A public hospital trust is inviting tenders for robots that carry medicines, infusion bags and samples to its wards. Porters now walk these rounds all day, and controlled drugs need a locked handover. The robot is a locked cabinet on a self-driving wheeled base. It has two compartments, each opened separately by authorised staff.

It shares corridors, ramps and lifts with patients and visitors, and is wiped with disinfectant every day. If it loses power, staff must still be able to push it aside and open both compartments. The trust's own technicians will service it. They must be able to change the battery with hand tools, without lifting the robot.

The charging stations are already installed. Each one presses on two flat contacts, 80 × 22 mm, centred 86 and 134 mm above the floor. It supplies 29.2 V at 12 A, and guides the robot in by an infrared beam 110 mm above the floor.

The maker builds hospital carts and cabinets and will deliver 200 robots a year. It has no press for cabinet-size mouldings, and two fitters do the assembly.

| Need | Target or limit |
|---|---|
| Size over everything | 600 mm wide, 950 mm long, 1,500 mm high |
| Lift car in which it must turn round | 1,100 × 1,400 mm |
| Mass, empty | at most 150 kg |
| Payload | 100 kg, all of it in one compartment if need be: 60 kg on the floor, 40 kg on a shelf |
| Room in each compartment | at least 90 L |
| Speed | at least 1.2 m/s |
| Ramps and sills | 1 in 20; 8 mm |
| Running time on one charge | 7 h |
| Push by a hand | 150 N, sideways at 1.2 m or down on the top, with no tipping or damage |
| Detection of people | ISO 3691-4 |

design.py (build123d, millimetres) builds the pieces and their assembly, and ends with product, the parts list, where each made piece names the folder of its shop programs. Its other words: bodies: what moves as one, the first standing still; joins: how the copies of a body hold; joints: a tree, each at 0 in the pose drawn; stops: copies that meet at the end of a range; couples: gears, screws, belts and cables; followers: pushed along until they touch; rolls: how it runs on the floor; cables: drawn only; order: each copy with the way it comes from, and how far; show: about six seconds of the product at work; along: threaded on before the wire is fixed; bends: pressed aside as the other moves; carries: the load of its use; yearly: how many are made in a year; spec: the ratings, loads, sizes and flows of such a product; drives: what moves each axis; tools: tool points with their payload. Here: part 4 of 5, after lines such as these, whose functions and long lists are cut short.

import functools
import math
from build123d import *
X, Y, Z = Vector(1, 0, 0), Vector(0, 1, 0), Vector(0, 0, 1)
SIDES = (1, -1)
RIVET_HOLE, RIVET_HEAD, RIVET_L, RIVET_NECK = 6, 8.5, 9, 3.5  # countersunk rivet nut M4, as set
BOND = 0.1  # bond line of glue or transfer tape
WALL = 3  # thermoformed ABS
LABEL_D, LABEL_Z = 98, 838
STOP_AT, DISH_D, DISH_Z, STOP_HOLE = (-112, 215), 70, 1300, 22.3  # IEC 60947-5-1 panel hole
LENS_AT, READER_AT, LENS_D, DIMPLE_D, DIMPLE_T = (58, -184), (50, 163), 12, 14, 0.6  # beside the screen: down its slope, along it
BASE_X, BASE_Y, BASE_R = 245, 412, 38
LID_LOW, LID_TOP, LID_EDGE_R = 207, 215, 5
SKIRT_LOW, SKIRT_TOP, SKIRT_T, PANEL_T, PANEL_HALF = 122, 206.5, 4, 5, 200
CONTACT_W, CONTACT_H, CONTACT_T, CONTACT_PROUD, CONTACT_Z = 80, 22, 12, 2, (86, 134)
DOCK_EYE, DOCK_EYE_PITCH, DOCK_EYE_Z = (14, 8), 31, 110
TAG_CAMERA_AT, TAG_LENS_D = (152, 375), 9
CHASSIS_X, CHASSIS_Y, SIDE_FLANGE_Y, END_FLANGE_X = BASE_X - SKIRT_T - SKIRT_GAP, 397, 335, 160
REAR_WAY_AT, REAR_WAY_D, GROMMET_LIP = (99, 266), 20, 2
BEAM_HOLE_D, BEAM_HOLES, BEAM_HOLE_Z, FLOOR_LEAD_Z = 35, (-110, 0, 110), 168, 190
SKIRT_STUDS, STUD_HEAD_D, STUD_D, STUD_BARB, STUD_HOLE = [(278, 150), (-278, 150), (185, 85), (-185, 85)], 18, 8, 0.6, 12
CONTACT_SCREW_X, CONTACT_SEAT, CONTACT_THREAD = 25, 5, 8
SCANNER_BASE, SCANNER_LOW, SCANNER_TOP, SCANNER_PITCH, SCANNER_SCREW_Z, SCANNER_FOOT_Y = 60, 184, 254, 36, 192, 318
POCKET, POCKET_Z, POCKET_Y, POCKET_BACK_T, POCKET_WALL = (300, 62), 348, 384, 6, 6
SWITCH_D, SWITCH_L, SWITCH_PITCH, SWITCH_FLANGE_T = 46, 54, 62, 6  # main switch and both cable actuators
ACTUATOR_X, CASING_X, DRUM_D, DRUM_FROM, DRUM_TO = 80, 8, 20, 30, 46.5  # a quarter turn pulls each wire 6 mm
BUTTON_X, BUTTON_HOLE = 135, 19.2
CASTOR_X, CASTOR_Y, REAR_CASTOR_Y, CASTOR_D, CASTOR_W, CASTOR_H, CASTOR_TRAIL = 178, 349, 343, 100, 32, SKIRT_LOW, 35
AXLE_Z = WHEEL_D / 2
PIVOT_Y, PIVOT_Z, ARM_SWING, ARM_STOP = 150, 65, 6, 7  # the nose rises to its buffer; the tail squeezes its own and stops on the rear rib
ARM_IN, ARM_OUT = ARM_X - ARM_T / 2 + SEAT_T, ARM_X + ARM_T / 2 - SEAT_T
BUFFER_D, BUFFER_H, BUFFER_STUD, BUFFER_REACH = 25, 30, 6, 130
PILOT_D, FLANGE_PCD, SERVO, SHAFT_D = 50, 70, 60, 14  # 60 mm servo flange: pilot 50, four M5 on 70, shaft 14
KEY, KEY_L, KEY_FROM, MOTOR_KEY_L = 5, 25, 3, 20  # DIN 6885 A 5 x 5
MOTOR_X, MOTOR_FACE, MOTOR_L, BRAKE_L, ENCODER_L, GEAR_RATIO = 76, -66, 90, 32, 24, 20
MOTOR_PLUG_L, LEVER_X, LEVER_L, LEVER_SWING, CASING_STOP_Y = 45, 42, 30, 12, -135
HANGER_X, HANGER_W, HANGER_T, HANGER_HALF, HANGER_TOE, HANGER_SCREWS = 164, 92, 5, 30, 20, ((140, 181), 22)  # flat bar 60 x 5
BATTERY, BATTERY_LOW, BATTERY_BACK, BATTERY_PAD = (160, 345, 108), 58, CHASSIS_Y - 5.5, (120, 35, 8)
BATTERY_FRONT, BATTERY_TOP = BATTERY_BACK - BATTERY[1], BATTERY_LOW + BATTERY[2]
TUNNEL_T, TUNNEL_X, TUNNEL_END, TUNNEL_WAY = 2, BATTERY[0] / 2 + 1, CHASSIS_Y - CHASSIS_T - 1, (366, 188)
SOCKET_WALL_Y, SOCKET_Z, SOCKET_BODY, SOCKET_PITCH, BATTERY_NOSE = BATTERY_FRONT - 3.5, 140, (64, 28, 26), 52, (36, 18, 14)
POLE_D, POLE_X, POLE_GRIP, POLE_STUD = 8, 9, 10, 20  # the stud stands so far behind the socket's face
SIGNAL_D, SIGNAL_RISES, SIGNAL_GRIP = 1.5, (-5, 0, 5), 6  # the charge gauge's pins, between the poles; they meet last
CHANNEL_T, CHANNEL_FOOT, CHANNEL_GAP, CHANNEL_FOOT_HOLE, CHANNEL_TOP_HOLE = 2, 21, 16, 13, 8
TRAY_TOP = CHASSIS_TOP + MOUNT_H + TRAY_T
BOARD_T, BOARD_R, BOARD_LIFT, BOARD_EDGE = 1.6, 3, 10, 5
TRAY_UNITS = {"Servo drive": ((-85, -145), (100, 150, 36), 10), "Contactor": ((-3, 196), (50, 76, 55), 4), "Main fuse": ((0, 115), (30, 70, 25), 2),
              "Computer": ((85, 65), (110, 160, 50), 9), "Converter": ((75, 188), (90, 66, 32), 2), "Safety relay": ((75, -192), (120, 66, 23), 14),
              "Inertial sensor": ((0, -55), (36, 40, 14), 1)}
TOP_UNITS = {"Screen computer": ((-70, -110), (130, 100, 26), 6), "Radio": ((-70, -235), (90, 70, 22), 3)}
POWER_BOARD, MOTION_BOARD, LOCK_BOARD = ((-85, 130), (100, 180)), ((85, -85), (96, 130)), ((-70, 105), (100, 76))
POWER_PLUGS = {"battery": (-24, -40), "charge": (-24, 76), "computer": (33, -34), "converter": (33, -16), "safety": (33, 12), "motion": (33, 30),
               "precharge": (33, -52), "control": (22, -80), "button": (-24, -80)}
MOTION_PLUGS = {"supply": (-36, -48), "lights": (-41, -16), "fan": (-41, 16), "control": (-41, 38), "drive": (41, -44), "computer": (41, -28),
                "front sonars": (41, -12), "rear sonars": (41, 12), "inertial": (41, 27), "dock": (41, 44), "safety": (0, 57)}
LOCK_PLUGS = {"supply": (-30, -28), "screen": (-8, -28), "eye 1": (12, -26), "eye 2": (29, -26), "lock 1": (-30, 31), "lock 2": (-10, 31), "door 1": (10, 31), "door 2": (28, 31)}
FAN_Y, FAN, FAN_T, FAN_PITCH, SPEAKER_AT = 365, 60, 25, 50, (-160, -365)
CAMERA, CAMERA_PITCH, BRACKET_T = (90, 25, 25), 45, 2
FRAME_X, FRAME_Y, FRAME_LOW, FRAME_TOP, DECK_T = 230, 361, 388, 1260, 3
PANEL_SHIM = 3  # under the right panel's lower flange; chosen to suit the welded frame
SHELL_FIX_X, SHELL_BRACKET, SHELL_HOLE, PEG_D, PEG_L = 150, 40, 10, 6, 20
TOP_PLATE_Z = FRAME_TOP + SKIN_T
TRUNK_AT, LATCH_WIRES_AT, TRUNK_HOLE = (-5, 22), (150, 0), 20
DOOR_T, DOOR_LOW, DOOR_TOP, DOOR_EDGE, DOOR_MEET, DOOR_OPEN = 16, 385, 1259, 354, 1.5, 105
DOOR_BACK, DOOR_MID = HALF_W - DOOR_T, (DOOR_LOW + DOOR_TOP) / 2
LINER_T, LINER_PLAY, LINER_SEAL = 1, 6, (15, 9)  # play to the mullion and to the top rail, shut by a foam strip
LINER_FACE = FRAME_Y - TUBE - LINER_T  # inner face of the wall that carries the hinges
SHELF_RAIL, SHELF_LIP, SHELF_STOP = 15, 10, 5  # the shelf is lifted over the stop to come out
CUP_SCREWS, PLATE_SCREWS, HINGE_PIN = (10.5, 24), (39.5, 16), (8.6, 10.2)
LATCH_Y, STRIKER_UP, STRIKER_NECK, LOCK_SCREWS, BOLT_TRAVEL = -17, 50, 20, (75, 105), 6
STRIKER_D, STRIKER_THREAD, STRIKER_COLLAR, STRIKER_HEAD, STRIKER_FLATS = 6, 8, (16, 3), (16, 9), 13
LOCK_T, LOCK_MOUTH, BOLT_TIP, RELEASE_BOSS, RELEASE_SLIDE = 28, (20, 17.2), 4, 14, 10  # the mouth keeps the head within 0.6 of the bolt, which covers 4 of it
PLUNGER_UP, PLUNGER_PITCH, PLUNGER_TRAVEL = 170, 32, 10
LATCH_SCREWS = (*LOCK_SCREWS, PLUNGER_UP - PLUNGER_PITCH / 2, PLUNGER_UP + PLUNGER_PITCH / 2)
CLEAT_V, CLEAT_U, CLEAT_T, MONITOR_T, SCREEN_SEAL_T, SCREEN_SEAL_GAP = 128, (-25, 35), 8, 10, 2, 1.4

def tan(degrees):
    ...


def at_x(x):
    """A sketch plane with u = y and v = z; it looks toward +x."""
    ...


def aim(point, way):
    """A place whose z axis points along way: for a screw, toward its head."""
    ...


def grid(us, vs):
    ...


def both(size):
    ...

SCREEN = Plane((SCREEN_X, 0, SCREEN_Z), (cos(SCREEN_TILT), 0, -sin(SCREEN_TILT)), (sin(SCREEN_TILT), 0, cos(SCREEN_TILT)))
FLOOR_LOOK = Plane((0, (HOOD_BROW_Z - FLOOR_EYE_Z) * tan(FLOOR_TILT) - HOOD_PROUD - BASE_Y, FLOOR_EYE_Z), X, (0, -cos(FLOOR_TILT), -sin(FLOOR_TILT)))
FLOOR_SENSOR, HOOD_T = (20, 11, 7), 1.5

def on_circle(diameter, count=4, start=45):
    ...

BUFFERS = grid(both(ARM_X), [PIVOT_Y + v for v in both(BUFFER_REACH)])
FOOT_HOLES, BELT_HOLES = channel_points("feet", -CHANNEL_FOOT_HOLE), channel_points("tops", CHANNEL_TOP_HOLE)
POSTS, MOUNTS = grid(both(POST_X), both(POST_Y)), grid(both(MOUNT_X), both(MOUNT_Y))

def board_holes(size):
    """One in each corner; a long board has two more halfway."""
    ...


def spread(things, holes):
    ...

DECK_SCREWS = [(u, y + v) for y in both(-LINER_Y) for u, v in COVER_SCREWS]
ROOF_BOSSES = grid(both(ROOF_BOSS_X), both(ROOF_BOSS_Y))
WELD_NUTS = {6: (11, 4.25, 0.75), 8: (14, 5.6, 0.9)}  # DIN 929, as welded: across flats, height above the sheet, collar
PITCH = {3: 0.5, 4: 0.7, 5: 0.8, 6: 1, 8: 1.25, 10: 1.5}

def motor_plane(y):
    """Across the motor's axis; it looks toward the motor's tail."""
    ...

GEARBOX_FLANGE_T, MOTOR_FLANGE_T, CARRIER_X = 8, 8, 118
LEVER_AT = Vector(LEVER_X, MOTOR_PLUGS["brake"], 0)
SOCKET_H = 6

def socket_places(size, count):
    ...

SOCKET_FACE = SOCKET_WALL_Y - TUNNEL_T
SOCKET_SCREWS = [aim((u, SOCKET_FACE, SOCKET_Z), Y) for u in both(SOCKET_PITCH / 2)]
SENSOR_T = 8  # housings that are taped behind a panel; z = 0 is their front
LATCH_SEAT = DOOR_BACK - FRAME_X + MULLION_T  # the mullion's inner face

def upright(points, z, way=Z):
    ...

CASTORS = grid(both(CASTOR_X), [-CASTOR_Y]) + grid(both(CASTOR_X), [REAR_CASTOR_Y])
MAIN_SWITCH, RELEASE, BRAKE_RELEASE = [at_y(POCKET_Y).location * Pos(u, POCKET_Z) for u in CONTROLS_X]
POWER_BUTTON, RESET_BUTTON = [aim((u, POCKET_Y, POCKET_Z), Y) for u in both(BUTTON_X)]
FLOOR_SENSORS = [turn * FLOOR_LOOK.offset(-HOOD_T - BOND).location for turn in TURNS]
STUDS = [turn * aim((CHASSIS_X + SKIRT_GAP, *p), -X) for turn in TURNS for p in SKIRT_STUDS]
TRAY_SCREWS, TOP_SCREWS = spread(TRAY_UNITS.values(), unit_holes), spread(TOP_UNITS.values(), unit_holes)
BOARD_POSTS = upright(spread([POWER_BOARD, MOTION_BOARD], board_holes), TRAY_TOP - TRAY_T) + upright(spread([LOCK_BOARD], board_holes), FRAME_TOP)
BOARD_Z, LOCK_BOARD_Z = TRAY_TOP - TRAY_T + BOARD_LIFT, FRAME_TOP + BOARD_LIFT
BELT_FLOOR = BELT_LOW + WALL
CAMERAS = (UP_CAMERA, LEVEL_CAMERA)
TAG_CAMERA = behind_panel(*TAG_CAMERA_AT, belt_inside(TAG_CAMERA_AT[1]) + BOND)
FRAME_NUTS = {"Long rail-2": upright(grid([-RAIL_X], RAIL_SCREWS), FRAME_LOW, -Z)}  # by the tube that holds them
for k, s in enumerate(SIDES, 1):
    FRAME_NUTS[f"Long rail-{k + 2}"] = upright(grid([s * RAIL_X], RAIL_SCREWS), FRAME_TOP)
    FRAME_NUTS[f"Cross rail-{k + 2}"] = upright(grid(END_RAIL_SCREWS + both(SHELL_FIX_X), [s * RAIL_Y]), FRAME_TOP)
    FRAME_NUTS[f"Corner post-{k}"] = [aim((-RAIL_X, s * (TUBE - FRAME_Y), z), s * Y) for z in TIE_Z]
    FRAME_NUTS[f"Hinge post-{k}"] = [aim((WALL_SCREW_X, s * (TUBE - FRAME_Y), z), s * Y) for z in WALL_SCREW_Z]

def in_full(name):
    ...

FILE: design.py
def each(name, *numbers):
    """Copies by number: each("Bush", 4) is all four, each("Bush", 3, 4) the third to the fourth."""
    first, last = (1, *numbers)[-2:]
    return [f"{in_full(name)}-{k}" for k in range(first, last + 1)]


def share(k, **counts):
    """The copies that belong to side, door or corner k, of pieces that have so many on each."""
    return [copy for name, n in counts.items() for copy in each(name.replace("_", " "), (k - 1) * n + 1, k * n)]


def xyz(v):
    return [round(c, 3) for c in Vector(v)]


def put(copies, way=Z, travel=60, **more):
    return {"put": [copies] if isinstance(copies, str) else copies, "from": xyz(way), "travel": travel, **more}


def group(name, first, *steps):
    return {"group": name, "steps": [{"put": [first] if isinstance(first, str) else first}, *steps]}


def joined(how, copies, to):
    """Each copy joined to one piece, or the copies shared out in order among several."""
    to = [to] if isinstance(to, str) else to
    return [[copy, to[k * len(to) // len(copies)], how] for k, copy in enumerate(copies)]


def made(name, material, finish, **more):
    return {name: {"folder": name.lower().replace(" ", "_"), "material": material, "finish": finish, **more}}


def bought(what, material, finish, grams, **more):
    return {"bought": what, "material": material, "finish": finish, "grams": grams, **more}


def tapped(d, places, depth):
    """Tapped holes of a bought unit, each from its mouth."""
    return [{"male": False, "d": d, "pitch": PITCH[d], "from": xyz(at.position), "to": xyz((at * Pos(0, 0, -depth)).position)} for at in places]


def cased(name, what, finish, grams):
    return {name: bought(what, "PA6" if "plastic" in finish else "aluminium", finish, grams)}


STEEL, ALU, STAINLESS = "mild steel S235", "aluminium 5052-H32", "stainless steel 304"
WHITE, BLUE, FRAME_PAINT, BLACK, AMBER = "#f2f3f5 plastic", "#27348b plastic", "dark grey paint", "black plastic", "#ffb59a plastic"
WHITE_PAINT = "#f2f3f5 paint"
CASTOR = "low swivel castor, top plate 100 x 85, 100 x 32 polyurethane, 122 high, 150 kg"
GEARBOX = "right-angle planetary gearbox 20:1, 60 mm, 40 N m, 64 N m peak"
MOTOR = "brushless servo motor 60 mm, 24 V 400 W, 3000 rpm, 1.27 N m, with 1.5 N m brake, hand release and 2500-line encoder"
WHEEL = "drive wheel 170 x 44, polyurethane on aluminium, 200 kg"
SWITCH = "battery isolator switch 48 V 100 A"
BATTERY_SOCKET = "blind-mate battery socket, two floating poles, 120 A, and three signal pins"
BUTTON = "panel push button 19 mm, momentary, flush, 5 A"
STOP_BUTTON = "emergency stop button 22 mm, 40 mm head, twist release, 2 NC"
MOUNT = "rubber buffer mount 15 x 15 M4, two studs 10 mm"
AXIAL_FAN = "axial fan 60 x 60 x 25, 24 V 2 W, 38 m3/h"
HINGE = "concealed torque hinge, cup 35 mm, full overlay, 0.3 N m, 105 deg"
LOCK = "gear-motor cabinet lock 12 V 6 W, sprung slam bolt, 60 N pull, locked without power, with cable release"
PLUNGER = "sprung push-out plunger with door switch, 10 mm, 8 N"
KEY_ACTUATOR = f"key-operated actuator for two Bowden cables, {BOLT_TRAVEL} mm pull, spring return, 2 keys"
KNOB_ACTUATOR = "latching quarter-turn actuator for two Bowden cables, 6 mm pull, with 2 NC switch"
BUFFER = f"rubber stop buffer {BUFFER_D} x {BUFFER_H}, stud M6 x {BUFFER_STUD}, 70 Shore A"
LARGE_WASHER = "large or penny washer M4, 16 x 1.2, zinc steel"
STUD = [{"male": True, "d": 4, "pitch": PITCH[4], "from": [0, 0, 0], "to": [0, 0, -10]}]


def fine_thread(male, d, pitch, z0, z1):
    return [{"male": male, "d": d, "pitch": pitch, "from": [0, 0, z0], "to": [0, 0, z1]}]


PIECES = {}
for names, material, finish in (
        (("Chassis", "Castor beam", "Chassis rib", "Hanger", "Swing arm", "Castor pad", "Pivot tube", "Battery cradle", "Battery door", "Scanner bracket"), STEEL, FRAME_PAINT),
        (("Long rail", "Cross rail", "Bearer", "Hinge post", "Corner post", "Deck", "Mullion"), STEEL, "light grey paint"),
        (("Hub", "Pivot pin"), "steel C45", "blackened steel"),
        (("Inner spacer", "Outer spacer"), "free-cutting steel 11SMnPb30", "steel"),
        (("Bearing housing", "Post"), "aluminium 6061-T6", "aluminium"),
        (("Side channel", "End channel"), "galvanised steel DX51D", "zinc steel"),
        (("Electronics tray", "Up camera bracket", "Level camera bracket", "Top plate", "Shell bracket"), ALU, "aluminium"),
        (("Right panel", "Door skin", "Door back"), ALU, WHITE_PAINT),
        (("Header",), "aluminium 6063-T6", WHITE_PAINT),
        (("Liner wrap", "Liner wall", "Liner divider", "Shelf rail", "Shelf", "Hatch cover"), STAINLESS, "stainless steel"),
        (("Hatch gasket",), "silicone", "grey rubber"),
        (("Striker",), "stainless steel 303", "stainless steel"),
        (("Front shell", "Rear shell", "Roof", "Side skirt", "Front panel", "Rear panel"), "ABS", WHITE),
        (("Belt", "Base lid"), "ABS V0", WHITE),
        (("Camera bezel", "Roof boss", "Screen cleat"), "ABS", WHITE),
        (("Control pocket",), "PETG", WHITE),
        (("Sensor hood",), "resin", WHITE),
        (("Left accent", "Right accent", "Band", "Roof rim"), "ABS", BLUE),
        (("Side strip",), "ABS", "#33363c plastic"),
        (("Rub strip",), "rubber EPDM", "black rubber"),
        (("Door gasket", "Heel gasket", "Screen gasket"), "foam", "grey foam"),
        (("Face",), "acrylic", "#08080a plastic"),
        (("Side diffuser", "End diffuser"), "acrylic", AMBER),
        (("Eye guide",), "PA12", "white plastic"),
        (("Insulator",), "phenolic laminate", "#5a3a22 plastic"),
        (("Charging contact",), "brass C360", "brass"),
        (("Power board", "Motion board", "Lock board", "Eye board"), "FR4", "green")):
    for piece in names:
        PIECES.update(made(piece, material, finish))
PIECES["Striker"]["threads"] = fine_thread(True, STRIKER_D, 1, -2, -STRIKER_THREAD)
for what, names in {
        "ISO4762 M3x6": ("Board screw", "Camera screw"), "ISO4762 M4x8": ("Battery screw", "Roof screw"),
        "ISO4762 M4x10": ("Scanner screw", "Channel screw", "Belt screw"), "ISO4762 M4x12": ("Contact screw", "Control screw"), "ISO4762 M5x16": ("Motor screw",),
        "ISO4762 M5x25": ("Housing screw",), "ISO4762 M6x16": ("Wheel screw", "Hanger screw"), "ISO4762 M8x16": ("Castor screw",),
        "ISO4762 M8x20": ("Post screw",), "ISO7380 M3x8": ("Diffuser screw",), "ISO7380 M4x6": ("Cup screw",),
        "ISO7380 M4x8": ("Unit screw", "Screen screw", "Latch screw", "Socket screw", "Cover screw"), "ISO7380 M4x10": ("Top plate screw",),
        "ISO7380 M4x12": ("Header screw", "Hinge screw", "Shell screw", "Right panel screw", "Liner screw"), "ISO7380 M4x16": ("Fan screw",), "ISO7380 M4x20": ("Front screw", "Rear screw"),
        "ISO10642 M4x8": ("Bracket screw",), "TAPPING 2.9x9.5": ("Eye screw",),
        "ISO10511 M4": ("Tray nut", "Fan nut"), "CLINCH M4": ("Cup nut", "Belt nut", "Unit nut"), "CLINCH M6": ("Striker nut",),
        f"STANDOFF M3x{BOARD_LIFT}": ("Board standoff",), f"STANDOFF M3x{CHANNEL_GAP + CHANNEL_T}": ("Diffuser standoff",),
        "INSERT M4x6": ("Pocket insert", "Roof insert", "Cleat insert"), "BEARING 6005": ("Bearing inner ring", "Bearing outer ring")}.items():
    PIECES.update({in_full(piece): {"bought": what} for piece in names})
PIECES["Cover screw"].update(material=STAINLESS, finish="stainless steel")
PIECES.update({
    "Weld nut": bought("hexagon weld nut DIN 929 M8", "mild steel", FRAME_PAINT, 6, threads=fine_thread(False, 8, PITCH[8], -WELD_NUTS[8][2], WELD_NUTS[8][1])),
    "Hanger nut": bought("hexagon weld nut DIN 929 M6", "mild steel", FRAME_PAINT, 3, threads=fine_thread(False, 6, PITCH[6], -WELD_NUTS[6][2], WELD_NUTS[6][1])),
    "Rivet nut": bought("blind rivet nut M4, countersunk head, sheet 1.5-3.5, steel", "zinc steel", "zinc steel", 1.3, threads=fine_thread(False, 4, PITCH[4], -RIVET_NECK, -RIVET_L)),
    "Skirt stud": bought(f"bonding ball stud {STUD_D} mm, head {STUD_HEAD_D}", "zinc steel", "zinc steel", 7),
    **{f"{kind} grommet": bought("rubber grommet for a 12 mm hole, 12 x 8, 4 mm panel", "rubber", "black rubber", 1.2, flexible=True) for kind in ("Skirt", "Lead")},
    "Shell peg": bought(f"weld pin {PEG_D} x {PEG_L}, ISO 13918 UT", "mild steel", "light grey paint", 4.4),
    "Shell grommet": bought("rubber grommet for a 10 mm hole, 10 x 6, 2 mm panel", "rubber", "black rubber", 0.8, flexible=True),
    **{f"{kind} washer": bought(LARGE_WASHER, "zinc steel", "zinc steel", 1.8) for kind in ("Shell", "Roof", "Liner")},
    "Panel shim": bought(f"round spacer M4 x {PANEL_SHIM}, bore 4.3, outside 10, aluminium", "aluminium", "aluminium", 0.5),
    "Castor plate": bought(CASTOR, "zinc steel", "zinc steel", 295),
    "Castor fork": bought(CASTOR, "zinc steel", "zinc steel", 295),
    "Castor wheel": bought(CASTOR, "polyurethane", "#77797c plastic", 198),
    "Pin circlip": bought("shaft circlip DIN 471 16 x 1, groove 15.2 x 1.1", "spring steel", "blackened steel", 0.7, flexible=True),
    "Hub circlip": bought("shaft circlip DIN 471 25 x 1.2, groove 23.9 x 1.3", "spring steel", "blackened steel", 1.8, flexible=True),
    "Bore circlip": bought("bore circlip DIN 472 47 x 1.75, groove 49.5 x 1.85", "spring steel", "blackened steel", 6.5, flexible=True),
    "Bush": bought("flanged plain bush 16 x 18 x 17, flange 24, plastic", "bearing plastic", "grey plastic", 1.6),
    "Shaft seal": bought("rotary shaft seal 30 x 47 x 7, type AS, nbr", "rubber", "black rubber", 15.8),
    "Key": bought(f"parallel key DIN6885 A 5 x 5 x {KEY_L}, steel C45", "steel C45", "steel", 4.7),
    "Buffer foot": bought(BUFFER, "zinc steel", "zinc steel", 9, threads=fine_thread(True, 6, PITCH[6], 0, -BUFFER_STUD)),
    "Buffer rubber": bought(BUFFER, "rubber", "black rubber", 16),
    "Gearbox case": bought(GEARBOX, "aluminium", "aluminium", 1200, threads=tapped(5, [at_x(ARM_IN).location * Pos(*p) for p in on_circle(FLANGE_PCD)], GEARBOX_FLANGE_T + 1)
                           + tapped(5, [motor_plane(MOTOR_FACE).location * Pos(*p) for p in on_circle(FLANGE_PCD)], 12)),
    "Gearbox output": bought(GEARBOX, "steel", "steel", 400),
    "Gearbox input": bought(GEARBOX, "steel", "steel", 70),
    "Motor stator": bought(MOTOR, "aluminium", "black paint", 1000),
    "Motor rotor": bought(MOTOR, "steel", "steel", 400),
    "Motor brake": bought(MOTOR, "steel", "blackened steel", 400),
    "Brake lever": bought(MOTOR, "steel", "zinc steel", 13),
    "Motor encoder": bought(MOTOR, "PA6", BLACK, 90),
    "Wheel rim": bought(WHEEL, "aluminium", "aluminium", 530),
    "Tyre": bought(WHEEL, "polyurethane", "#55575a rubber", 330),
    "Battery": bought("lithium iron phosphate battery 25.6 V 32 Ah with protection board, thermistor and charge gauge on isolated RS-485, 60 A, 120 A for 10 s", "ABS", "#1f4f8f plastic", 7800),
    "Battery socket": bought(BATTERY_SOCKET, "PBT-GF30", BLACK, 58, threads=tapped(4, SOCKET_SCREWS, 8)),
    "Socket pole": bought(BATTERY_SOCKET, "copper", "copper", 13),
    "Socket pin": bought(BATTERY_SOCKET, "copper", "copper", 0.3),
    "Battery pad": bought("self-adhesive EPDM foam pad %g x %g x %g" % BATTERY_PAD, "foam", "black foam", 4),
    "Main switch case": bought(SWITCH, "PA6", BLACK, 170),
    "Main switch knob": bought(SWITCH, "PA6", "red plastic", 20),
    "Release case": bought(KEY_ACTUATOR, "PA6-GF30", BLACK, 130),
    "Release plug": bought(KEY_ACTUATOR, "zinc", "chrome", 85),
    "Brake release case": bought(KNOB_ACTUATOR, "PA6-GF30", BLACK, 140),
    "Brake release knob": bought(KNOB_ACTUATOR, "PA6-GF30", "yellow plastic", 30),
    "Laser scanner": bought("safety laser scanner 270 deg, 24 V 4 W, with Ethernet and two stop outputs", "aluminium", BLACK, 300,
                            threads=tapped(4, [aim((u, SCANNER_BASE / 2, SCANNER_SCREW_Z), Y) for u in both(SCANNER_PITCH / 2)], 8)),
    "Panel spacer": bought("round spacer M4 x 10, bore 4.3, outside 10, nylon", "PA6", "white plastic", 0.6),
    "Docking receiver": bought("infrared docking receiver, three windows, 5 V 0.1 W", "ABS", BLACK, 14),
    "Floor sensor": bought("time-of-flight floor sensor 24 V 0.3 W, with switching output", "ABS", BLACK, 3),
    "Bumper": bought("self-adhesive safety edge 22 x 18 x 120, 8k2 end resistor", "rubber", "black rubber", 45),
    "Sonar": bought("ultrasonic sensor pair 40 kHz, RS-485, 5 V 0.1 W", "ABS", "#2b2d30 plastic", 16),
    **{f"{kind} button {part}": entry for kind in ("Power", "Reset") for part, entry in (
        ("body", bought(BUTTON, STAINLESS, "stainless steel", 21.6, threads=fine_thread(True, 19, 1, 0, -16))), ("cap", bought(BUTTON, STAINLESS, "stainless steel", 3.6)),
        ("nut", bought(BUTTON, "nickel brass", "nickel", 4.2, threads=fine_thread(False, 19, 1, -2, -5))))},
    "Side lamp": bought("LED strip on foam tape, amber, 24 V 4 W, 546 long", "PET", "#ff7a3c plastic", 12),
    "End lamp": bought("LED strip on foam tape, amber, 24 V 2.5 W, 350 long", "PET", "#ff7a3c plastic", 8),
    "Mount foot": bought(MOUNT, "zinc steel", "zinc steel", 2.9, threads=STUD),
    "Mount rubber": bought(MOUNT, "rubber", "black rubber", 2.4),
    "Mount head": bought(MOUNT, "zinc steel", "zinc steel", 2.9, threads=STUD),
    **cased("Servo drive", "two-channel servo drive 24 V, 2 x 20 A, 60 A peak, CAN, two-channel safe torque off, with brake outputs on a logic supply of their own", "black paint", 650),
    **cased("Contactor", "DC contactor 100 A with mirror contact, coil 24 V 3 W with suppressor", BLACK, 330),
    **cased("Main fuse", "bolt-down fuse 80 A 58 V in its holder", BLACK, 60),
    **cased("Computer", "fanless navigation computer 24 V 35 W", "dark grey paint", 1100),
    **cased("Converter", "DC converter 24 V to 12 V, 8 A", "aluminium", 280),
    **cased("Safety relay", "configurable safety relay 24 V 4 W, PL e, ten two-channel inputs, two encoder inputs, four outputs with delay", "yellow plastic", 220),
    **cased("Inertial sensor", "six-axis inertial sensor, RS-485, 5 V 0.2 W", "#b0281e paint", 30),
    **cased("Screen computer", "panel computer 12 V 8 W", "dark grey paint", 350),
    **cased("Radio", "Wi-Fi and lift-call radio 12 V 3 W", "grey paint", 150),
    "Depth camera": bought("stereo depth camera, USB, 5 V 2.5 W", "aluminium", BLACK, 72, threads=tapped(3, upright(grid(both(CAMERA_PITCH / 2), [0]), -CAMERA[2], -Z), 5)),
    "Marker camera": bought("USB camera module 5 V 0.6 W, 8 mm lens", "ABS", BLACK, 8),
    "Handover camera": bought("USB camera module 5 V 0.8 W, 11 mm lens", "ABS", BLACK, 12),
    "Speaker": bought("boxed loudspeaker with USB sound chip and amplifier, 5 V 3 W", "ABS", BLACK, 45),
    "Fan frame": bought(AXIAL_FAN, "PBT-GF30", BLACK, 38),
    "Fan rotor": bought(AXIAL_FAN, "PBT-GF30", "dark grey plastic", 26),
    "Deck grommet": bought("rubber grommet for a 20 mm hole, 20 x 15, 3 mm panel", "rubber", "black rubber", 2, flexible=True),
    "Beam grommet": bought("thin-walled rubber grommet for a 35 mm hole, 35 x 32, 4 mm panel", "rubber", "black rubber", 2.5, flexible=True),
    "Tray grommet": bought("rubber grommet for a 50 mm hole, 50 x 43, 2 mm panel", "rubber", "black rubber", 7, flexible=True),
    "Chassis trim": bought("rubber edge trim for 4 mm sheet, 430 long", "rubber", "black rubber", 10, flexible=True),
    "Motor trim": bought("rubber edge trim for 4 mm sheet, 655 long", "rubber", "black rubber", 15, flexible=True),
    "Battery trim": bought("rubber edge trim for 4 mm sheet, 345 long", "rubber", "black rubber", 8, flexible=True),
    "Chassis grommet": bought("rubber grommet for a 20 mm hole, 20 x 15, 4 mm panel", "rubber", "black rubber", 2.2, flexible=True),
    "Cradle grommet": bought("rubber grommet for a 12 mm hole, 12 x 8, 2 mm panel", "rubber", "black rubber", 1, flexible=True),
    "Liner seal": bought("self-adhesive EPDM foam strip %g x %g, 1110 long" % LINER_SEAL, "foam", "grey foam", 18),
    "Ceiling plug": bought("hole plug 12 mm, flat head 15.5, panel 0.8 to 3.2", "PA6", "grey plastic", 0.6, flexible=True),
    "Top grommet": bought("rubber grommet for a 20 mm hole, 20 x 15, 1.5 mm panel", "rubber", "black rubber", 1.7, flexible=True),
    "Touch screen": bought("open-frame touch screen 10.1 inch, 12 V 5 W", "glass", "#1b1d22 plastic", 620),
    "Card reader": bought("RFID card reader 13.56 MHz, USB, 5 V 0.5 W", "ABS", BLACK, 25),
    "Antenna": bought("self-adhesive antenna 2.4 and 5 GHz", "PET", BLACK, 5),
    "Stop button body": bought(STOP_BUTTON, "PA6", BLACK, 14, threads=fine_thread(True, 22, 1.5, -13, -0.5)),
    "Stop button head": bought(STOP_BUTTON, "PA6", "red plastic", 14),
    "Stop button nut": bought(STOP_BUTTON, "PA6", "grey plastic", 4, threads=fine_thread(False, 22, 1.5, -8, -2)),
    "Stop button contacts": bought(STOP_BUTTON, "PA6", "grey plastic", 28),
    "Door disc": bought(f"self-adhesive vinyl disc {LABEL_D}", "PVC", "#2f8fd8 plastic", 2),
    "Hinge arm": bought(HINGE, "mild steel", "nickel-plated steel", 48),
    "Hinge cup": bought(HINGE, "mild steel", "nickel-plated steel", 19),
    "Lock case": bought(LOCK, "mild steel", "zinc steel", 190, threads=tapped(4, upright([(0, -v) for v in LOCK_SCREWS], LATCH_SEAT, -Z), 7)),
    "Lock bolt": bought(LOCK, STAINLESS, "stainless steel", 10),
    "Lock release": bought(LOCK, "mild steel", "zinc steel", 3),
    "Plunger case": bought(PLUNGER, "PA6", BLACK, 30, threads=tapped(4, upright([(0, -v) for v in LATCH_SCREWS[2:]], LATCH_SEAT, -Z), 7)),
    "Plunger rod": bought(PLUNGER, "acetal (POM)", "white plastic", 3),
})

BODIES, JOINTS, STOPS, BENDS, COUPLES, MOTORS, FOLLOWERS, JOINS, DRIVE_STEPS, DOOR_STEPS = {"base": ["Chassis-1"]}, [], [], [], [], [], [], [], [], []


def joint(name, kind, on, copies, at, axis, **more):
    BODIES[name] = copies
    JOINTS.append({"name": name, "type": kind, "on": on, "moves": name, "at": xyz(at), "axis": xyz(axis), **more})


for k, (side, s) in enumerate((("left", 1), ("right", -1)), 1):
    arm, wheel, rotor, lever, out = f"{side} arm", f"{side} wheel", f"{side} rotor", f"{side} brake lever", s * X
    gearbox, motor = share(k, Gearbox_case=1, Gearbox_output=1, Gearbox_input=1), share(k, Motor_stator=1, Motor_rotor=1, Motor_brake=1, Brake_lever=1, Motor_encoder=1)
    joint(arm, "hinge", "base", share(k, Swing_arm=1, Pivot_tube=1, Bush=2, Castor_pad=1, Gearbox_case=1, Motor_stator=1, Motor_brake=1, Motor_encoder=1, Motor_screw=4, Bearing_housing=1,
                                      Housing_screw=4, Bearing_outer_ring=2, Outer_spacer=1, Bore_circlip=1, Shaft_seal=1) + share(k + 2, Castor_plate=1, Castor_screw=4),
          (s * HANGER_X, PIVOT_Y, PIVOT_Z), X, range=[-ARM_SWING, ARM_STOP], holds_by="load")
    joint(wheel, "hinge", arm, share(k, Hub=1, Gearbox_output=1, Key=1, Bearing_inner_ring=2, Inner_spacer=1, Hub_circlip=1, Wheel_rim=1, Tyre=1, Wheel_screw=4), (s * ARM_OUT, 0, AXLE_Z), X)
    joint(rotor, "hinge", arm, share(k, Motor_rotor=1, Gearbox_input=1), (s * MOTOR_X, MOTOR_FACE, AXLE_Z), s * Y)
    joint(lever, "hinge", arm, [f"Brake lever-{k}"], (s * LEVER_X, LEVER_AT.Y, AXLE_Z), -s * Z, range=[0, LEVER_SWING])
    rear_buffer, front_buffer = share(k, Buffer_rubber=2)
    STOPS += [{"joint": arm, "at": at, "between": [f"Swing arm-{k}", stop]} for at, stop in ((-ARM_SWING, front_buffer), (ARM_STOP, "Chassis rib-2"))]
    BENDS += [[rear_buffer, f"Swing arm-{k}"]]
    COUPLES += [{"follows": rotor, "drive": wheel, "ratio": GEAR_RATIO, "between": share(k, Gearbox_input=1, Gearbox_output=1), "unit": True},
                {"follows": lever, "drive": "brake release", "ratio": LEVER_SWING / 90, "cable": True}]
    MOTORS += [{"joint": wheel, "by": motor[:2], "rated": 23, "peak": 60, "speed": 900, "brake": True}]
    JOINS += joined("weld", share(k, Pivot_tube=1, Castor_pad=1), f"Swing arm-{k}") + joined("press", share(k, Bush=2), f"Pivot tube-{k}")
    JOINS += joined("press", share(k, Bearing_inner_ring=2), f"Hub-{k}") + joined("press", share(k, Shaft_seal=1), f"Bearing housing-{k}")
    DRIVE_STEPS += [
        group(f"{side} hub", f"Bearing housing-{k}", put(share(2 * k - 1, Bearing_inner_ring=1, Bearing_outer_ring=1), out), put(share(k, Inner_spacer=1, Outer_spacer=1), out),
              put(share(2 * k, Bearing_inner_ring=1, Bearing_outer_ring=1), out), put(f"Bore circlip-{k}", out), put(f"Shaft seal-{k}", out), put(f"Hub-{k}", out), put(f"Hub circlip-{k}", -out)),
        group(f"{side} gear motor", gearbox, put(f"Key-{k}", Y), put(motor, -Y), put(share(k, Motor_screw=4), -Y, 160)),
        group(f"{side} drive", f"Swing arm-{k}", put(f"Pivot tube-{k}", out), put(f"Castor pad-{k}", -Z), put(f"Bush-{2 * k - 1}", -out), put(f"Bush-{2 * k}", out),
              put(f"Hanger-{k}", Z, 130), put(f"Pivot pin-{k}", out, 110), put(f"Pin circlip-{k}", -out), put(f"@{side} hub", out), put(f"@{side} gear motor", -out, 220),
              put(share(k, Housing_screw=4), out), put(share(k, Wheel_rim=1, Tyre=1), out), put(share(k, Wheel_screw=4), out))]

for k, ((x, y), on) in enumerate(zip(CASTORS, ("base", "base", "left arm", "right arm")), 1):
    joint(f"swivel {k}", "hinge", on, [f"Castor fork-{k}"], (x, y, CASTOR_H), Z)
    joint(f"castor {k}", "hinge", f"swivel {k}", [f"Castor wheel-{k}"], (x, y + CASTOR_TRAIL, CASTOR_D / 2), X)

for k, (end, s) in enumerate((("front", 1), ("rear", -1)), 1):
    door, bolt, plunger, back = f"{end} door", f"{end} bolt", f"{end} plunger", f"Door back-{k}"
    cup_screws, walls = share(k, Cup_screw=4), [f"Liner divider-{k}", f"Liner wall-{k}"][::s]
    joint(door, "hinge", "base", share(k, Door_skin=1, Door_back=1, Door_gasket=1, Heel_gasket=1, Door_disc=1, Hinge_cup=2, Cup_nut=4, Striker_nut=1, Striker=1) + cup_screws,
          (DOOR_BACK + HINGE_PIN[0], -s * (LINER_FACE + HINGE_PIN[1]), DOOR_MID), -s * Z, range=[0, DOOR_OPEN], after={bolt: BOLT_TRAVEL}, holds_by=share(2 * k, Hinge_cup=1, Hinge_arm=1))
    joint(bolt, "slide", "base", [f"Lock bolt-{k}"], (DOOR_BACK - STRIKER_NECK, s * LATCH_Y, DOOR_MID + s * STRIKER_UP), s * Z, range=[0, BOLT_TRAVEL])
    joint(f"{end} release", "slide", "base", [f"Lock release-{k}"], (DOOR_BACK - LATCH_SEAT - LOCK_T, s * LATCH_Y, DOOR_MID + s * LOCK_SCREWS[0]), -X, range=[0, BOLT_TRAVEL])
    joint(plunger, "slide", "base", [f"Plunger rod-{k}"], (DOOR_BACK, s * LATCH_Y, DOOR_MID + s * PLUNGER_UP), X, range=[0, PLUNGER_TRAVEL])
    STOPS += [{"joint": door, "at": 0, "between": [f"Door gasket-{k}", "Mullion-1"]}, {"joint": door, "at": DOOR_OPEN, "between": share(2 * k, Hinge_cup=1, Hinge_arm=1)}]
    MOTORS += [{"joint": bolt, "by": share(k, Lock_case=1, Lock_bolt=1), "rated": 60, "peak": 80, "speed": 25}]
    COUPLES += [{"follows": f"{end} release", "drive": "door release", "ratio": BOLT_TRAVEL / 90, "cable": True}]
    FOLLOWERS += [{"joint": plunger, "between": [f"Plunger rod-{k}", back], "toward": 1}]
    JOINS += joined("press", share(k, Cup_nut=4, Striker_nut=1), back) + [[f"Door skin-{k}", back, "weld"], [f"Door disc-{k}", f"Door skin-{k}", "glue"]]
    JOINS += joined("glue", share(k, Door_gasket=1, Heel_gasket=1), back) + joined("snap", share(k, Ceiling_plug=4), f"Liner wrap-{k}")
    JOINS += joined("weld", walls, f"Liner wrap-{k}") + joined("weld", share(k, Shelf_rail=6), walls)
    JOINS += [[f"Shelf-{k}", rail, "rests"] for rail in share(k, Shelf_rail=6)[1::3]] + [[f"Liner seal-{k}", f"Liner wrap-{k}", "glue"]]
    DOOR_STEPS += [
        group(f"{end} liner wall", walls[0], put(share(2 * k - 1, Shelf_rail=3), -Y)),
        group(f"{end} liner side", walls[1], put(share(2 * k, Shelf_rail=3), Y)),
        group(f"{end} liner", f"Liner wrap-{k}", put(f"@{end} liner wall", Y), put(f"@{end} liner side", -Y), put(f"Liner seal-{k}", X)),
        group(door, back, put(share(k, Cup_nut=4, Striker_nut=1), X), put(f"Door skin-{k}", X), put(f"Door disc-{k}", X), put(share(k, Door_gasket=1, Heel_gasket=1, Striker=1), -X),
              put(share(k, Hinge_cup=2, Hinge_arm=2), -X), put(cup_screws, -X))]

joint("stop button", "slide", "base", ["Stop button head-1"], (*STOP_AT, DISH_Z + 39), -Z, range=[0, 5])
joint("power button", "slide", "base", ["Power button cap-1"], POWER_BUTTON.position, -Y, range=[0, 2.5])
joint("reset button", "slide", "base", ["Reset button cap-1"], RESET_BUTTON.position, -Y, range=[0, 2.5])
for name, at, case, handle in (("main switch", MAIN_SWITCH, "Main switch case-1", "Main switch knob-1"), ("door release", RELEASE, "Release case-1", "Release plug-1"),
                               ("brake release", BRAKE_RELEASE, "Brake release case-1", "Brake release knob-1")):
    joint(name, "hinge", "base", [handle], at.position, -Y, range=[0, 90], holds_by=[case, handle])
joint("fan", "hinge", "base", ["Fan rotor-1"], (0, FAN_Y, BELT_FLOOR), Z)

CHANNELS = each("Side channel", 2) + each("End channel", 2)
TRAY_POSTS = len(spread([POWER_BOARD, MOTION_BOARD], board_holes))
TOP_POSTS = (TRAY_POSTS + 1, len(BOARD_POSTS))
ON_TRAY, ON_TOP = len(TRAY_SCREWS), (len(TRAY_SCREWS) + 1, len(TRAY_SCREWS) + len(TOP_SCREWS))
LIGHTS = (("Side", 1, (1, 3), (1, 3), X), ("Side", 2, (4, 6), (8, 10), -X), ("End", 1, (7, 8), (4, 7), -Y), ("End", 2, (9, 10), (11, 14), Y))  # with their standoffs and nuts
RIVET_STEPS, done = [], 0
for tube, places in FRAME_NUTS.items():
    nuts, done = each("Rivet nut", done + 1, done + len(places)), done + len(places)
    JOINS += joined("crimp", nuts, tube)  # set with a pulling tool
    RIVET_STEPS += [put(nuts, Plane(places[0]).z_dir, 20)]
UPRIGHTS = each("Hinge post", 2) + each("Corner post", 2)
JOINS += joined("weld", ["Castor beam-1", "Battery cradle-1"] + each("Chassis rib", 2) + each("Hanger nut", 8), "Chassis-1") + joined("weld", each("Weld nut", 8), "Castor beam-1")
JOINS += [[rail, f"Long rail-{k}", "weld"] for k in (1, 2) for rail in each("Cross rail", 2) + each("Bearer", 2) + ["Deck-1"]]
JOINS += [[rail, f"Long rail-{k}", "weld"] for k in (3, 4) for rail in each("Cross rail", 3, 4)]
JOINS += joined("weld", UPRIGHTS + ["Mullion-1"] + each("Shell peg", 4), "Deck-1") + joined("weld", UPRIGHTS, each("Long rail", 3, 4)) + [["Mullion-1", "Long rail-3", "weld"]]
JOINS += joined("glue", each("Sonar", 8), ["Front panel-1", "Rear panel-1"] + each("Side skirt", 2)) + [["Docking receiver-1", "Front panel-1", "glue"]]
JOINS += joined("glue", each("Sensor hood", 2), ["Front panel-1", "Rear panel-1"]) + joined("glue", each("Floor sensor", 2), each("Sensor hood", 2))
JOINS += joined("snap", each("Skirt stud", len(STUDS)), each("Skirt grommet", len(STUDS)))
JOINS += [join for copies in (each("Side strip", 2), each("Rub strip", 2), each("Skirt stud", len(STUDS))) for join in joined("glue", copies, each("Side skirt", 2))]
JOINS += joined("glue", each("Side lamp", 2) + each("End lamp", 2), CHANNELS) + [["Bumper-1", "Chassis-1", "glue"], ["Battery pad-1", "Battery door-1", "glue"]]
JOINS += [join for kind, k, studs, nuts, _ in LIGHTS for join in joined("press", each("Diffuser standoff", *studs) + each("Belt nut", *nuts), f"{kind} channel-{k}")]
JOINS += joined("press", each("Board standoff", TRAY_POSTS) + each("Unit nut", ON_TRAY), "Electronics tray-1")
JOINS += joined("press", each("Board standoff", *TOP_POSTS) + each("Unit nut", *ON_TOP), "Top plate-1")
JOINS += joined("glue", ["Camera bezel-1", "Marker camera-1", "Speaker-1", "Control pocket-1"], "Belt-1")
JOINS += joined("press", each("Pocket insert", 6), "Control pocket-1")  # all inserts are set hot
JOINS += [join for copies in (each("Shell bracket", 4), each("Shell bracket", 5, 8)) for join in joined("glue", copies, ["Front shell-1", "Rear shell-1"])]
JOINS += joined("snap", each("Shell grommet", 4), each("Shell bracket", 5, 8))
JOINS += joined("glue", ["Face-1", "Left accent-1", "Right accent-1", "Band-1"], "Front shell-1") + joined("glue", each("Eye guide", 2), "Face-1")
JOINS += joined("glue", ["Roof rim-1", "Handover camera-1", "Card reader-1", "Screen gasket-1"] + each("Antenna", 2) + each("Roof boss", 4) + each("Screen cleat", 2), "Roof-1")
JOINS += joined("press", each("Roof insert", 4), each("Roof boss", 4)) + [[f"Cleat insert-{k + 1}", f"Screen cleat-{k % 2 + 1}", "press"] for k in range(4)]
JOINS += joined("snap", each("Deck grommet", 2), "Deck-1") + joined("snap", each("Top grommet", 2), "Top plate-1") + joined("snap", each("Tray grommet", 2), "Electronics tray-1")
JOINS += joined("snap", each("Beam grommet", 3), "Castor beam-1") + [["Cradle grommet-1", "Battery cradle-1", "snap"]]
JOINS += joined("snap", ["Chassis trim-1", "Motor trim-1", "Battery trim-1"] + each("Chassis grommet", 2) + each("Lead grommet", 2) + each("Skirt grommet", len(STUDS)), "Chassis-1")  # the edge trim is pushed on along the edge

ORDER = [
    group("beam", "Castor beam-1", put(each("Weld nut", 8))),
    {"put": ["Chassis-1"]}, put(each("Hanger nut", 8)), put("@beam", -Z, 180), put(each("Chassis rib", 2), -Z, 180), put("Battery cradle-1", -Z, 180),
    put(each("Beam grommet", 3), Y, 20), put(["Chassis trim-1", "Motor trim-1", "Battery trim-1"] + each("Chassis grommet", 2)), put(["Cradle grommet-1"] + each("Skirt grommet", 4), X, 20), put(each("Skirt grommet", 5, 8), -X, 20),
    put("Lead grommet-1", -Y, 20), put("Lead grommet-2", Y, 20), put(["Battery socket-1"] + each("Socket pole", 2) + each("Socket pin", len(SIGNAL_RISES)), -Y), put(each("Socket screw", 2), Y, 380),
    *[put(share(k, Buffer_foot=1, Buffer_rubber=1), -Z, 180) for k in range(1, len(BUFFERS) + 1)],
    *DRIVE_STEPS, put("@left drive", -Z, 220), put("@right drive", -Z, 220), put(each("Hanger screw", 8), -Z, 210),
    *[put(share(k, Castor_plate=1, Castor_fork=1, Castor_wheel=1), -Z, 100) for k in range(1, len(CASTORS) + 1)], put(each("Castor screw", 16), -Z, 130),
    put("Scanner bracket-1", -Y, 100), put("Scanner bracket-2", Y, 100), put(each("Bracket screw", 4)), put("Base lid-1"),
    *[step for k, s in enumerate(SIDES, 1) for step in (  # a scanner rises into the lid from below, so that it can be changed with only a skirt off
        {"put": [f"Laser scanner-{k}"], "path": [[0, 0, LID_LOW - 0.5 - SCANNER_TOP], [s * 100, 0, 0]]}, {"put": share(k, Scanner_screw=2), "path": [[0, s * 90, 0], [0, 0, -190]]})],
    group("contacts", "Insulator-1", put(each("Charging contact", 2), -Y), put(each("Contact screw", 4), Y)), put("@contacts", -Y), put("Bumper-1", -Y),
    group("front panel", "Front panel-1", put(each("Sonar", 2) + ["Docking receiver-1", "Sensor hood-1"], Y), put("Floor sensor-1", -FLOOR_LOOK.z_dir, 20)),
    put("@front panel", -Y), put(each("Front screw", 2), -Y),
    put("Battery-1", Y, 400), group("battery door", "Battery door-1", put("Battery pad-1", -Y)), put("@battery door", Y), put(each("Battery screw", 2), Y),
    group("rear panel", "Rear panel-1", put(each("Sonar", 3, 4) + ["Sensor hood-2"], -Y), put("Floor sensor-2", -Plane(FLOOR_SENSORS[1]).z_dir, 20)),
    put(each("Panel spacer", 4), Y), put("@rear panel", Y), put(each("Rear screw", 4), Y),
    *[step for k, out in ((1, X), (2, -X)) for step in (
        group(f"skirt {k}", f"Side skirt-{k}", put(share(k + 2, Sonar=2) + share(k, Skirt_stud=4), -out), put(share(k, Side_strip=1, Rub_strip=1), out)), put(f"@skirt {k}", out))],
    *[step for kind, k, studs, nuts, out in LIGHTS for step in (
        group(f"{kind} light {k}", f"{kind} channel-{k}", put(each("Belt nut", *nuts), -Z), put(each("Diffuser standoff", *studs), -out), put(f"{kind} lamp-{k}", out), put(f"{kind} diffuser-{k}", out),
              put(each("Diffuser screw", *studs), out)), put(f"@{kind} light {k}"))],
    put(each("Channel screw", len(FOOT_HOLES))),
    *[put(share(k, Mount_foot=1, Mount_rubber=1, Mount_head=1)) for k in range(1, len(MOUNTS) + 1)],
    group("electronics", "Electronics tray-1", put(each("Board standoff", TRAY_POSTS) + each("Unit nut", ON_TRAY), -Z), put(each("Tray grommet", 2) + [f"{name}-1" for name in TRAY_UNITS]),
          put(each("Unit screw", ON_TRAY)), put(["Power board-1", "Motion board-1"]), put(each("Board screw", TRAY_POSTS))),
    put("@electronics"), put(each("Tray nut", 4)),
    group("controls", "Control pocket-1", put(each("Pocket insert", 6), Y), *[put([f"{kind} case-1", f"{kind} {handle}-1"], Y, 100) for kind, handle in (
        ("Main switch", "knob"), ("Release", "plug"), ("Brake release", "knob"))], put(each("Control screw", 6), Y),
          *[put([f"{kind} button body-1", f"{kind} button cap-1"], Y, 80) for kind in ("Power", "Reset")], put(["Power button nut-1", "Reset button nut-1"], -Y)),
    group("belt", "Belt-1", put(["Camera bezel-1", "Marker camera-1"], Y), put("Speaker-1", Z, 130), put(["Fan frame-1", "Fan rotor-1"], Z, 130),
          put(["Fan nut-1", "Fan nut-2"], X, 20), put(["Fan nut-3", "Fan nut-4"], -X, 20), put(each("Fan screw", 4), -Z), put("@controls", -Y)),
    put("@belt"),
    *[step for k, kind in ((1, "Up"), (2, "Level")) for step in (
        group(f"camera {k}", f"Depth camera-{k}", put(f"{kind} camera bracket-1", Y), put(share(k, Camera_screw=2), (CAMERAS[k - 1] * Pos(0, 0, -1)).position - CAMERAS[k - 1].position, 12)),
        put(f"@camera {k}", Y))],
    put(each("Belt screw", len(BELT_HOLES)), Z, 130),
    *[group(f"roof boss {k}", f"Roof boss-{k}", put(f"Roof insert-{k}", -Z)) for k in range(1, len(ROOF_BOSSES) + 1)],
    group("face", "Face-1", put(each("Eye guide", 2), Y), put(each("Eye board", 2), Y), put(each("Eye screw", 6), Y)),
    group("front shell", "Front shell-1", put(share(1, Shell_bracket=2) + share(3, Shell_bracket=2), Y, 80), put(share(1, Shell_grommet=2), Z, 20), put("@face", -Y),
          put(["Left accent-1", "Right accent-1", "Band-1"], -Y)),
    group("rear shell", "Rear shell-1", put(share(2, Shell_bracket=2) + share(4, Shell_bracket=2), -Y, 80), put(share(2, Shell_grommet=2), Z, 20)),
    group("roof", "Roof-1", put("Roof rim-1"), *[put(f"@roof boss {k}", -Z) for k in (1, 2, 3, 4)], put(each("Antenna", 2), -Z),
          put(each("Screen cleat", 2) + ["Handover camera-1", "Card reader-1", "Screen gasket-1"], -SCREEN.z_dir), put(each("Cleat insert", 4), -SCREEN.z_dir),
          put("Touch screen-1", -SCREEN.z_dir), put(each("Screen screw", 4), -SCREEN.z_dir), put(["Stop button body-1", "Stop button head-1"]), put("Stop button nut-1", -Z), put("Stop button contacts-1", -Z)),
    group("top plate", "Top plate-1", put(each("Board standoff", *TOP_POSTS) + each("Unit nut", *ON_TOP), -Z), put(each("Top grommet", 2) + [f"{name}-1" for name in TOP_UNITS]),
          put(each("Unit screw", *ON_TOP)), put("Lock board-1"), put(each("Board screw", *TOP_POSTS))),
    *DOOR_STEPS,
    group("cabinet", "Long rail-1", put(each("Cross rail", 2) + each("Bearer", 2), -X), put("Long rail-2", -X), put("Deck-1"), put(each("Shell peg", 4)), put(UPRIGHTS + ["Mullion-1"]),
          put(each("Long rail", 3, 4)), put(each("Cross rail", 3, 4)), *RIVET_STEPS, put(each("Deck grommet", 2)), put(each("Post", 4), -Z), put(each("Post screw", 4)),
          *[put(copies, -X) for k in (1, 2) for copies in (share(k, Lock_case=1, Lock_bolt=1, Lock_release=1), share(k, Plunger_case=1, Plunger_rod=1))], put(each("Latch screw", 8), X),
          put("@top plate"), put(each("Top plate screw", 4)), put(each("Panel shim", 4), -Z), put("Right panel-1", -X), put(each("Right panel screw", 4), -Z),
          put(each("Header", 2)), put(each("Header screw", 8)),
          *[{"put": [f"@{end} shell"], "path": [[0, 0, PEG_L], [0, -s * 100, 0]]} for end, s in (("front", 1), ("rear", -1))], put(each("Shell washer", 4)), put(each("Shell screw", 4)),
          put("@roof", Z, 100), put(each("Roof washer", 4), -Z), put(each("Roof screw", 4), -Z), put("@front liner", X, 500), put("@rear liner", X, 500),
          *[put(share(k, **{f"Liner_{kind}": 2}), s * Y) for k, s in enumerate(SIDES, 1) for kind in ("washer", "screw")], put(each("Ceiling plug", 8), -Z),
          *[{"put": each(kind, 2), "path": [[0, 0, 5], [500, 0, 0]]} for kind in ("Hatch gasket", "Hatch cover")], put(each("Cover screw", len(DECK_SCREWS))),
          {"put": each("Shelf", 2), "path": [[0, 0, SHELF_STOP + 0.5], [500, 0, 0]]}),
    put("@cabinet", Z, 200), put(each("Post screw", 5, 8), -Z, 210),
    *[step for k, end, s in ((1, "front", 1), (2, "rear", -1)) for step in (
        put(f"@{end} door", X, 100, aside={f"Lock bolt-{k}": [0, 0, s * BOLT_TRAVEL]}),
        {"put": share(k, Hinge_screw=4), "path": [[0, s * 60, 0], [120, 0, 0]], "aside": {copy: [200, 0, 0] for copy in BODIES[f"{end} door"]}})],
]


def wire(d, finish, *corners, start="base", bend=4):
    """A cable in straight runs, with its bends rounded to so many diameters; start is the body that holds its first end."""
    points = [Vector(p) for p in corners]
    runs = [b - a for a, b in zip(points, points[1:])]
    stops = [(points[0], runs[0])]
    room = [run.length * (0.96 if k in (0, len(runs) - 1) else 0.49) for k, run in enumerate(runs)]
    for k, (corner, before, after) in enumerate(zip(points[1:], runs, runs[1:])):
        lead = min(bend * d * max(tan(before.get_angle(after) / 2), 0.6), *room[k:k + 2])
        stops += [(corner - before.normalized() * lead, before), (corner + after.normalized() * lead, after)]
    stops.append((points[-1], runs[-1]))
    return {"d": d, "finish": finish, "through": [["base" if k else start, xyz(p), xyz(way.normalized())] for k, (p, way) in enumerate(stops)]}


def bowden(lever, eye, casing, actuator, at, side, *corners):
    """A wire from the eye of a lever, through a casing that begins on the body casing, to one side of an actuator's drum."""
    drum, back = [(at * Pos(side * CASING_X, 0, z)).position for z in (DRUM_TO, SWITCH_L)]
    cable = wire(4, DARK, *corners, back, start=casing, bend=8)
    stops = cable["through"]
    return {**cable, "through": [[lever, xyz(eye), stops[0][2]], *stops, [actuator, xyz(drum), stops[-1][2]]]}


def socket(name, k):
    at, size, count = {**TRAY_UNITS, **TOP_UNITS}[name]
    return Vector(*at, (TRAY_TOP if name in TRAY_UNITS else TOP_PLATE_Z) + size[2] + SOCKET_H - 1) + Vector(socket_places(size, count)[k])


def plugs(board, places, z):
    return {name: Vector(*board[0], z + BOARD_T) + Vector(at) for name, at in places.items()}


def over(a, b, z):
    """Up from a, across at the height z, and down onto b."""
    a, b = Vector(a), Vector(b)
    return [a, (a.X, a.Y, z), (b.X, b.Y, z), b]


def onto(b, z):
    return [(b.X, b.Y, z), b]


def scaled(points, sx, sy):
    return [(sx * x, sy * y, z) for x, y, z in points]


def under_screen(u, v, w):
    return (SCREEN.location * Pos(u, v, w)).position


POWER, MOTION, LOCKS = plugs(POWER_BOARD, POWER_PLUGS, BOARD_Z), plugs(MOTION_BOARD, MOTION_PLUGS, BOARD_Z), plugs(LOCK_BOARD, LOCK_PLUGS, LOCK_BOARD_Z)
RED, DARK, GREY, ORANGE, GREEN = "red rubber", "black rubber", "grey rubber", "orange rubber", "green rubber"
LOW_RUN, DATA_RUN, POWER_RUN, CAMERA_RUN, ROOF_RUN_Z = 300, 320, 340, 355, 1308  # heights at which the looms cross
BACK_OF_PANEL, UNDER_RIB = PANEL_T + BOND + SENSOR_T - BASE_Y, BATTERY_TOP - 9
TRUNK = [Vector(TRUNK_AT) + Vector(p) for p in on_circle(8, 3, 90)]
PLUS, MINUS = [(u, SOCKET_FACE - POLE_STUD, SOCKET_Z + SOCKET_BODY[1] / 2 + 6) for u in both(POLE_X)]
GAUGE = Vector(0, SOCKET_FACE - SOCKET_BODY[2], SOCKET_Z)
SWITCH_BACK, BUTTON_BACK = POCKET_Y - SWITCH_L, POCKET_Y - 37
FLOOR_LEADS = [(at * Pos(0, 0, -FLOOR_SENSOR[2])).position for at in FLOOR_SENSORS]
CABLES = [
    wire(8, RED, *over(PLUS, socket("Main fuse", 0), POWER_RUN)),
    wire(8, RED, *over(socket("Main fuse", 1), (-12, 200, POCKET_Z + 12), POCKET_Z + 12)[:3], (-12, SWITCH_BACK, POCKET_Z + 12)),
    wire(8, RED, (12, SWITCH_BACK, POCKET_Z), (12, 280, POCKET_Z), *onto(socket("Contactor", 3), POCKET_Z)),
    wire(8, RED, *over(socket("Contactor", 0), socket("Servo drive", 8), POWER_RUN + 10)),
    wire(8, DARK, *over(MINUS, socket("Servo drive", 7), POWER_RUN)),
    wire(5.5, RED, *over(socket("Contactor", 3), POWER["battery"] + 3.6 * X, DATA_RUN)),
    wire(5.5, DARK, *over(MINUS, POWER["battery"] - 3.6 * X, LOW_RUN)),
    wire(3, RED, *over(POWER["precharge"], socket("Contactor", 0), DATA_RUN - 6)),
    wire(4.5, RED, (-CONTACT_SCREW_X, 4 - CHASSIS_Y, CONTACT_Z[1]), (-CONTACT_SCREW_X, -368, CONTACT_Z[1]), (-8, -330, 160), *over((-8, -266, 160), POWER["charge"] + 3.6 * X, POWER_RUN - 10)),
    wire(4.5, DARK, (-CONTACT_SCREW_X, 4 - CHASSIS_Y, CONTACT_Z[0]), *over((-CONTACT_SCREW_X, -266, CONTACT_Z[0]), POWER["charge"] - 3.6 * X, POWER_RUN - 10)),
    wire(5, DARK, *over(POWER["computer"], socket("Computer", 0), DATA_RUN)),
    wire(5, DARK, *over(POWER["converter"], socket("Converter", 0), LOW_RUN)),
    wire(5, DARK, *over(POWER["motion"], MOTION["supply"], LOW_RUN)),
    wire(5, DARK, *over(POWER["safety"], socket("Safety relay", 0), LOW_RUN + 8)),
    wire(4, DARK, *over(MOTION["control"], POWER["control"], LOW_RUN)),
    wire(4, DARK, *over(socket("Safety relay", 1), socket("Contactor", 1), DATA_RUN)),
    wire(3, ORANGE, *over(socket("Safety relay", 8), socket("Contactor", 2), DATA_RUN + 6)),
    wire(3, GREY, *over(socket("Safety relay", 9), MOTION["safety"], LOW_RUN)),
    wire(4, GREY, *over(MOTION["drive"], socket("Servo drive", 6), LOW_RUN)),
    wire(4, GREY, *over(MOTION["computer"], socket("Computer", 1), DATA_RUN)),
    wire(3, GREY, *over(MOTION["inertial"], socket("Inertial sensor", 0), LOW_RUN)),
    wire(3, GREY, GAUGE, *over(GAUGE - 12 * Y, MOTION["inertial"], LOW_RUN + 4)),
    wire(3, GREY, (20, BACK_OF_PANEL, DOCK_EYE_Z), *over((20, -272, DOCK_EYE_Z), MOTION["dock"], LOW_RUN)),
    wire(3, ORANGE, FLOOR_LEADS[0], (0, -370, FLOOR_LEAD_Z), (4, -330, 176), *over((4, -260, 176), socket("Safety relay", 10), LOW_RUN)),
    wire(3, ORANGE, FLOOR_LEADS[1], (0, *TUNNEL_WAY), (104, *TUNNEL_WAY), (104, 330, UNDER_RIB), *over((REAR_WAY_AT[0] + 3, REAR_WAY_AT[1] + 3, UNDER_RIB), socket("Safety relay", 11), DATA_RUN + 14)),
    wire(3, ORANGE, (0, -CHASSIS_Y, 58), (0, -370, 58), *over((36, -275, 58), socket("Safety relay", 2), LOW_RUN)),
    wire(3, GREY, (BUTTON_X, BUTTON_BACK, POCKET_Z), (BUTTON_X, 310, POCKET_Z), (60, 290, DATA_RUN), (-60, 120, DATA_RUN), *onto(POWER["button"], DATA_RUN)),
    wire(3, ORANGE, (-BUTTON_X, BUTTON_BACK, POCKET_Z), (-BUTTON_X, 310, POCKET_Z), (-60, 290, DATA_RUN + 14), *onto(socket("Safety relay", 6), DATA_RUN + 14)),
    wire(3, ORANGE, (-ACTUATOR_X, SWITCH_BACK, POCKET_Z - 14), (-ACTUATOR_X, 290, POCKET_Z - 14), *onto(socket("Safety relay", 12), POCKET_Z - 14)),
    wire(5, ORANGE, *over(socket("Safety relay", 7), socket("Servo drive", 9), LOW_RUN + 4)),
    wire(5, GREEN, *over(socket("Safety relay", 13), socket("Servo drive", 9), LOW_RUN + 10)),
    wire(2.4, DARK, (0, FAN_Y - FAN / 2, BELT_FLOOR + 2), *over((0, FAN_Y - FAN / 2 - 18, BELT_FLOOR + 2), MOTION["fan"], LOW_RUN + 4)),
    wire(3, DARK, *over((*SPEAKER_AT, BELT_FLOOR + 22), (-60, -300, CAMERA_RUN - 20), CAMERA_RUN - 20)[:3], *onto(socket("Computer", 7), CAMERA_RUN - 20)),
    wire(3, GREY, (TAG_CAMERA * Pos(0, 0, -12)).position, (TAG_CAMERA_AT[0], -365, TAG_CAMERA_AT[1]), (85, -320, CAMERA_RUN), *onto(socket("Computer", 6), CAMERA_RUN)),
    wire(6, DARK, *over(socket("Converter", 1), TRUNK[0] + FRAME_LOW * Z, DATA_RUN)[:3], TRUNK[0] + ROOF_RUN_Z * Z, *onto(LOCKS["supply"], ROOF_RUN_Z)),
    wire(5, GREEN, *over(socket("Computer", 8), TRUNK[1], CAMERA_RUN)[:3], TRUNK[1] + (ROOF_RUN_Z + 16) * Z, *onto(socket("Screen computer", 5), ROOF_RUN_Z + 16)),
    wire(5, ORANGE, *over(socket("Safety relay", 5), TRUNK[2], DATA_RUN + 8)[:3], TRUNK[2] + 1295 * Z, (0, 166, 1285), (STOP_AT[0], 166, 1272), (STOP_AT[0], STOP_AT[1] - 19, 1272)),
    wire(4, DARK, *over(LOCKS["screen"], socket("Screen computer", 1), ROOF_RUN_Z + 10)),
    wire(4, GREY, *over(socket("Screen computer", 0), socket("Radio", 0), ROOF_RUN_Z + 5)),
    wire(4, DARK, *over(socket("Screen computer", 4), under_screen(-50, -60, -45), ROOF_RUN_Z + 10)[:2], under_screen(-50, -60, -45), under_screen(-50, -60, -WALL - MONITOR_T)),
    wire(3, GREY, *over(socket("Screen computer", 2), (0, 0, 0), ROOF_RUN_Z + 4)[:2], under_screen(10, LENS_AT[1], -9), under_screen(LENS_AT[0] - 12, LENS_AT[1], -9)),
    wire(3, GREY, *over(socket("Screen computer", 3), (40, READER_AT[1], 0), ROOF_RUN_Z + 4)[:3], under_screen(-40, READER_AT[1], -7), under_screen(READER_AT[0] - 30, READER_AT[1], -7)),
]
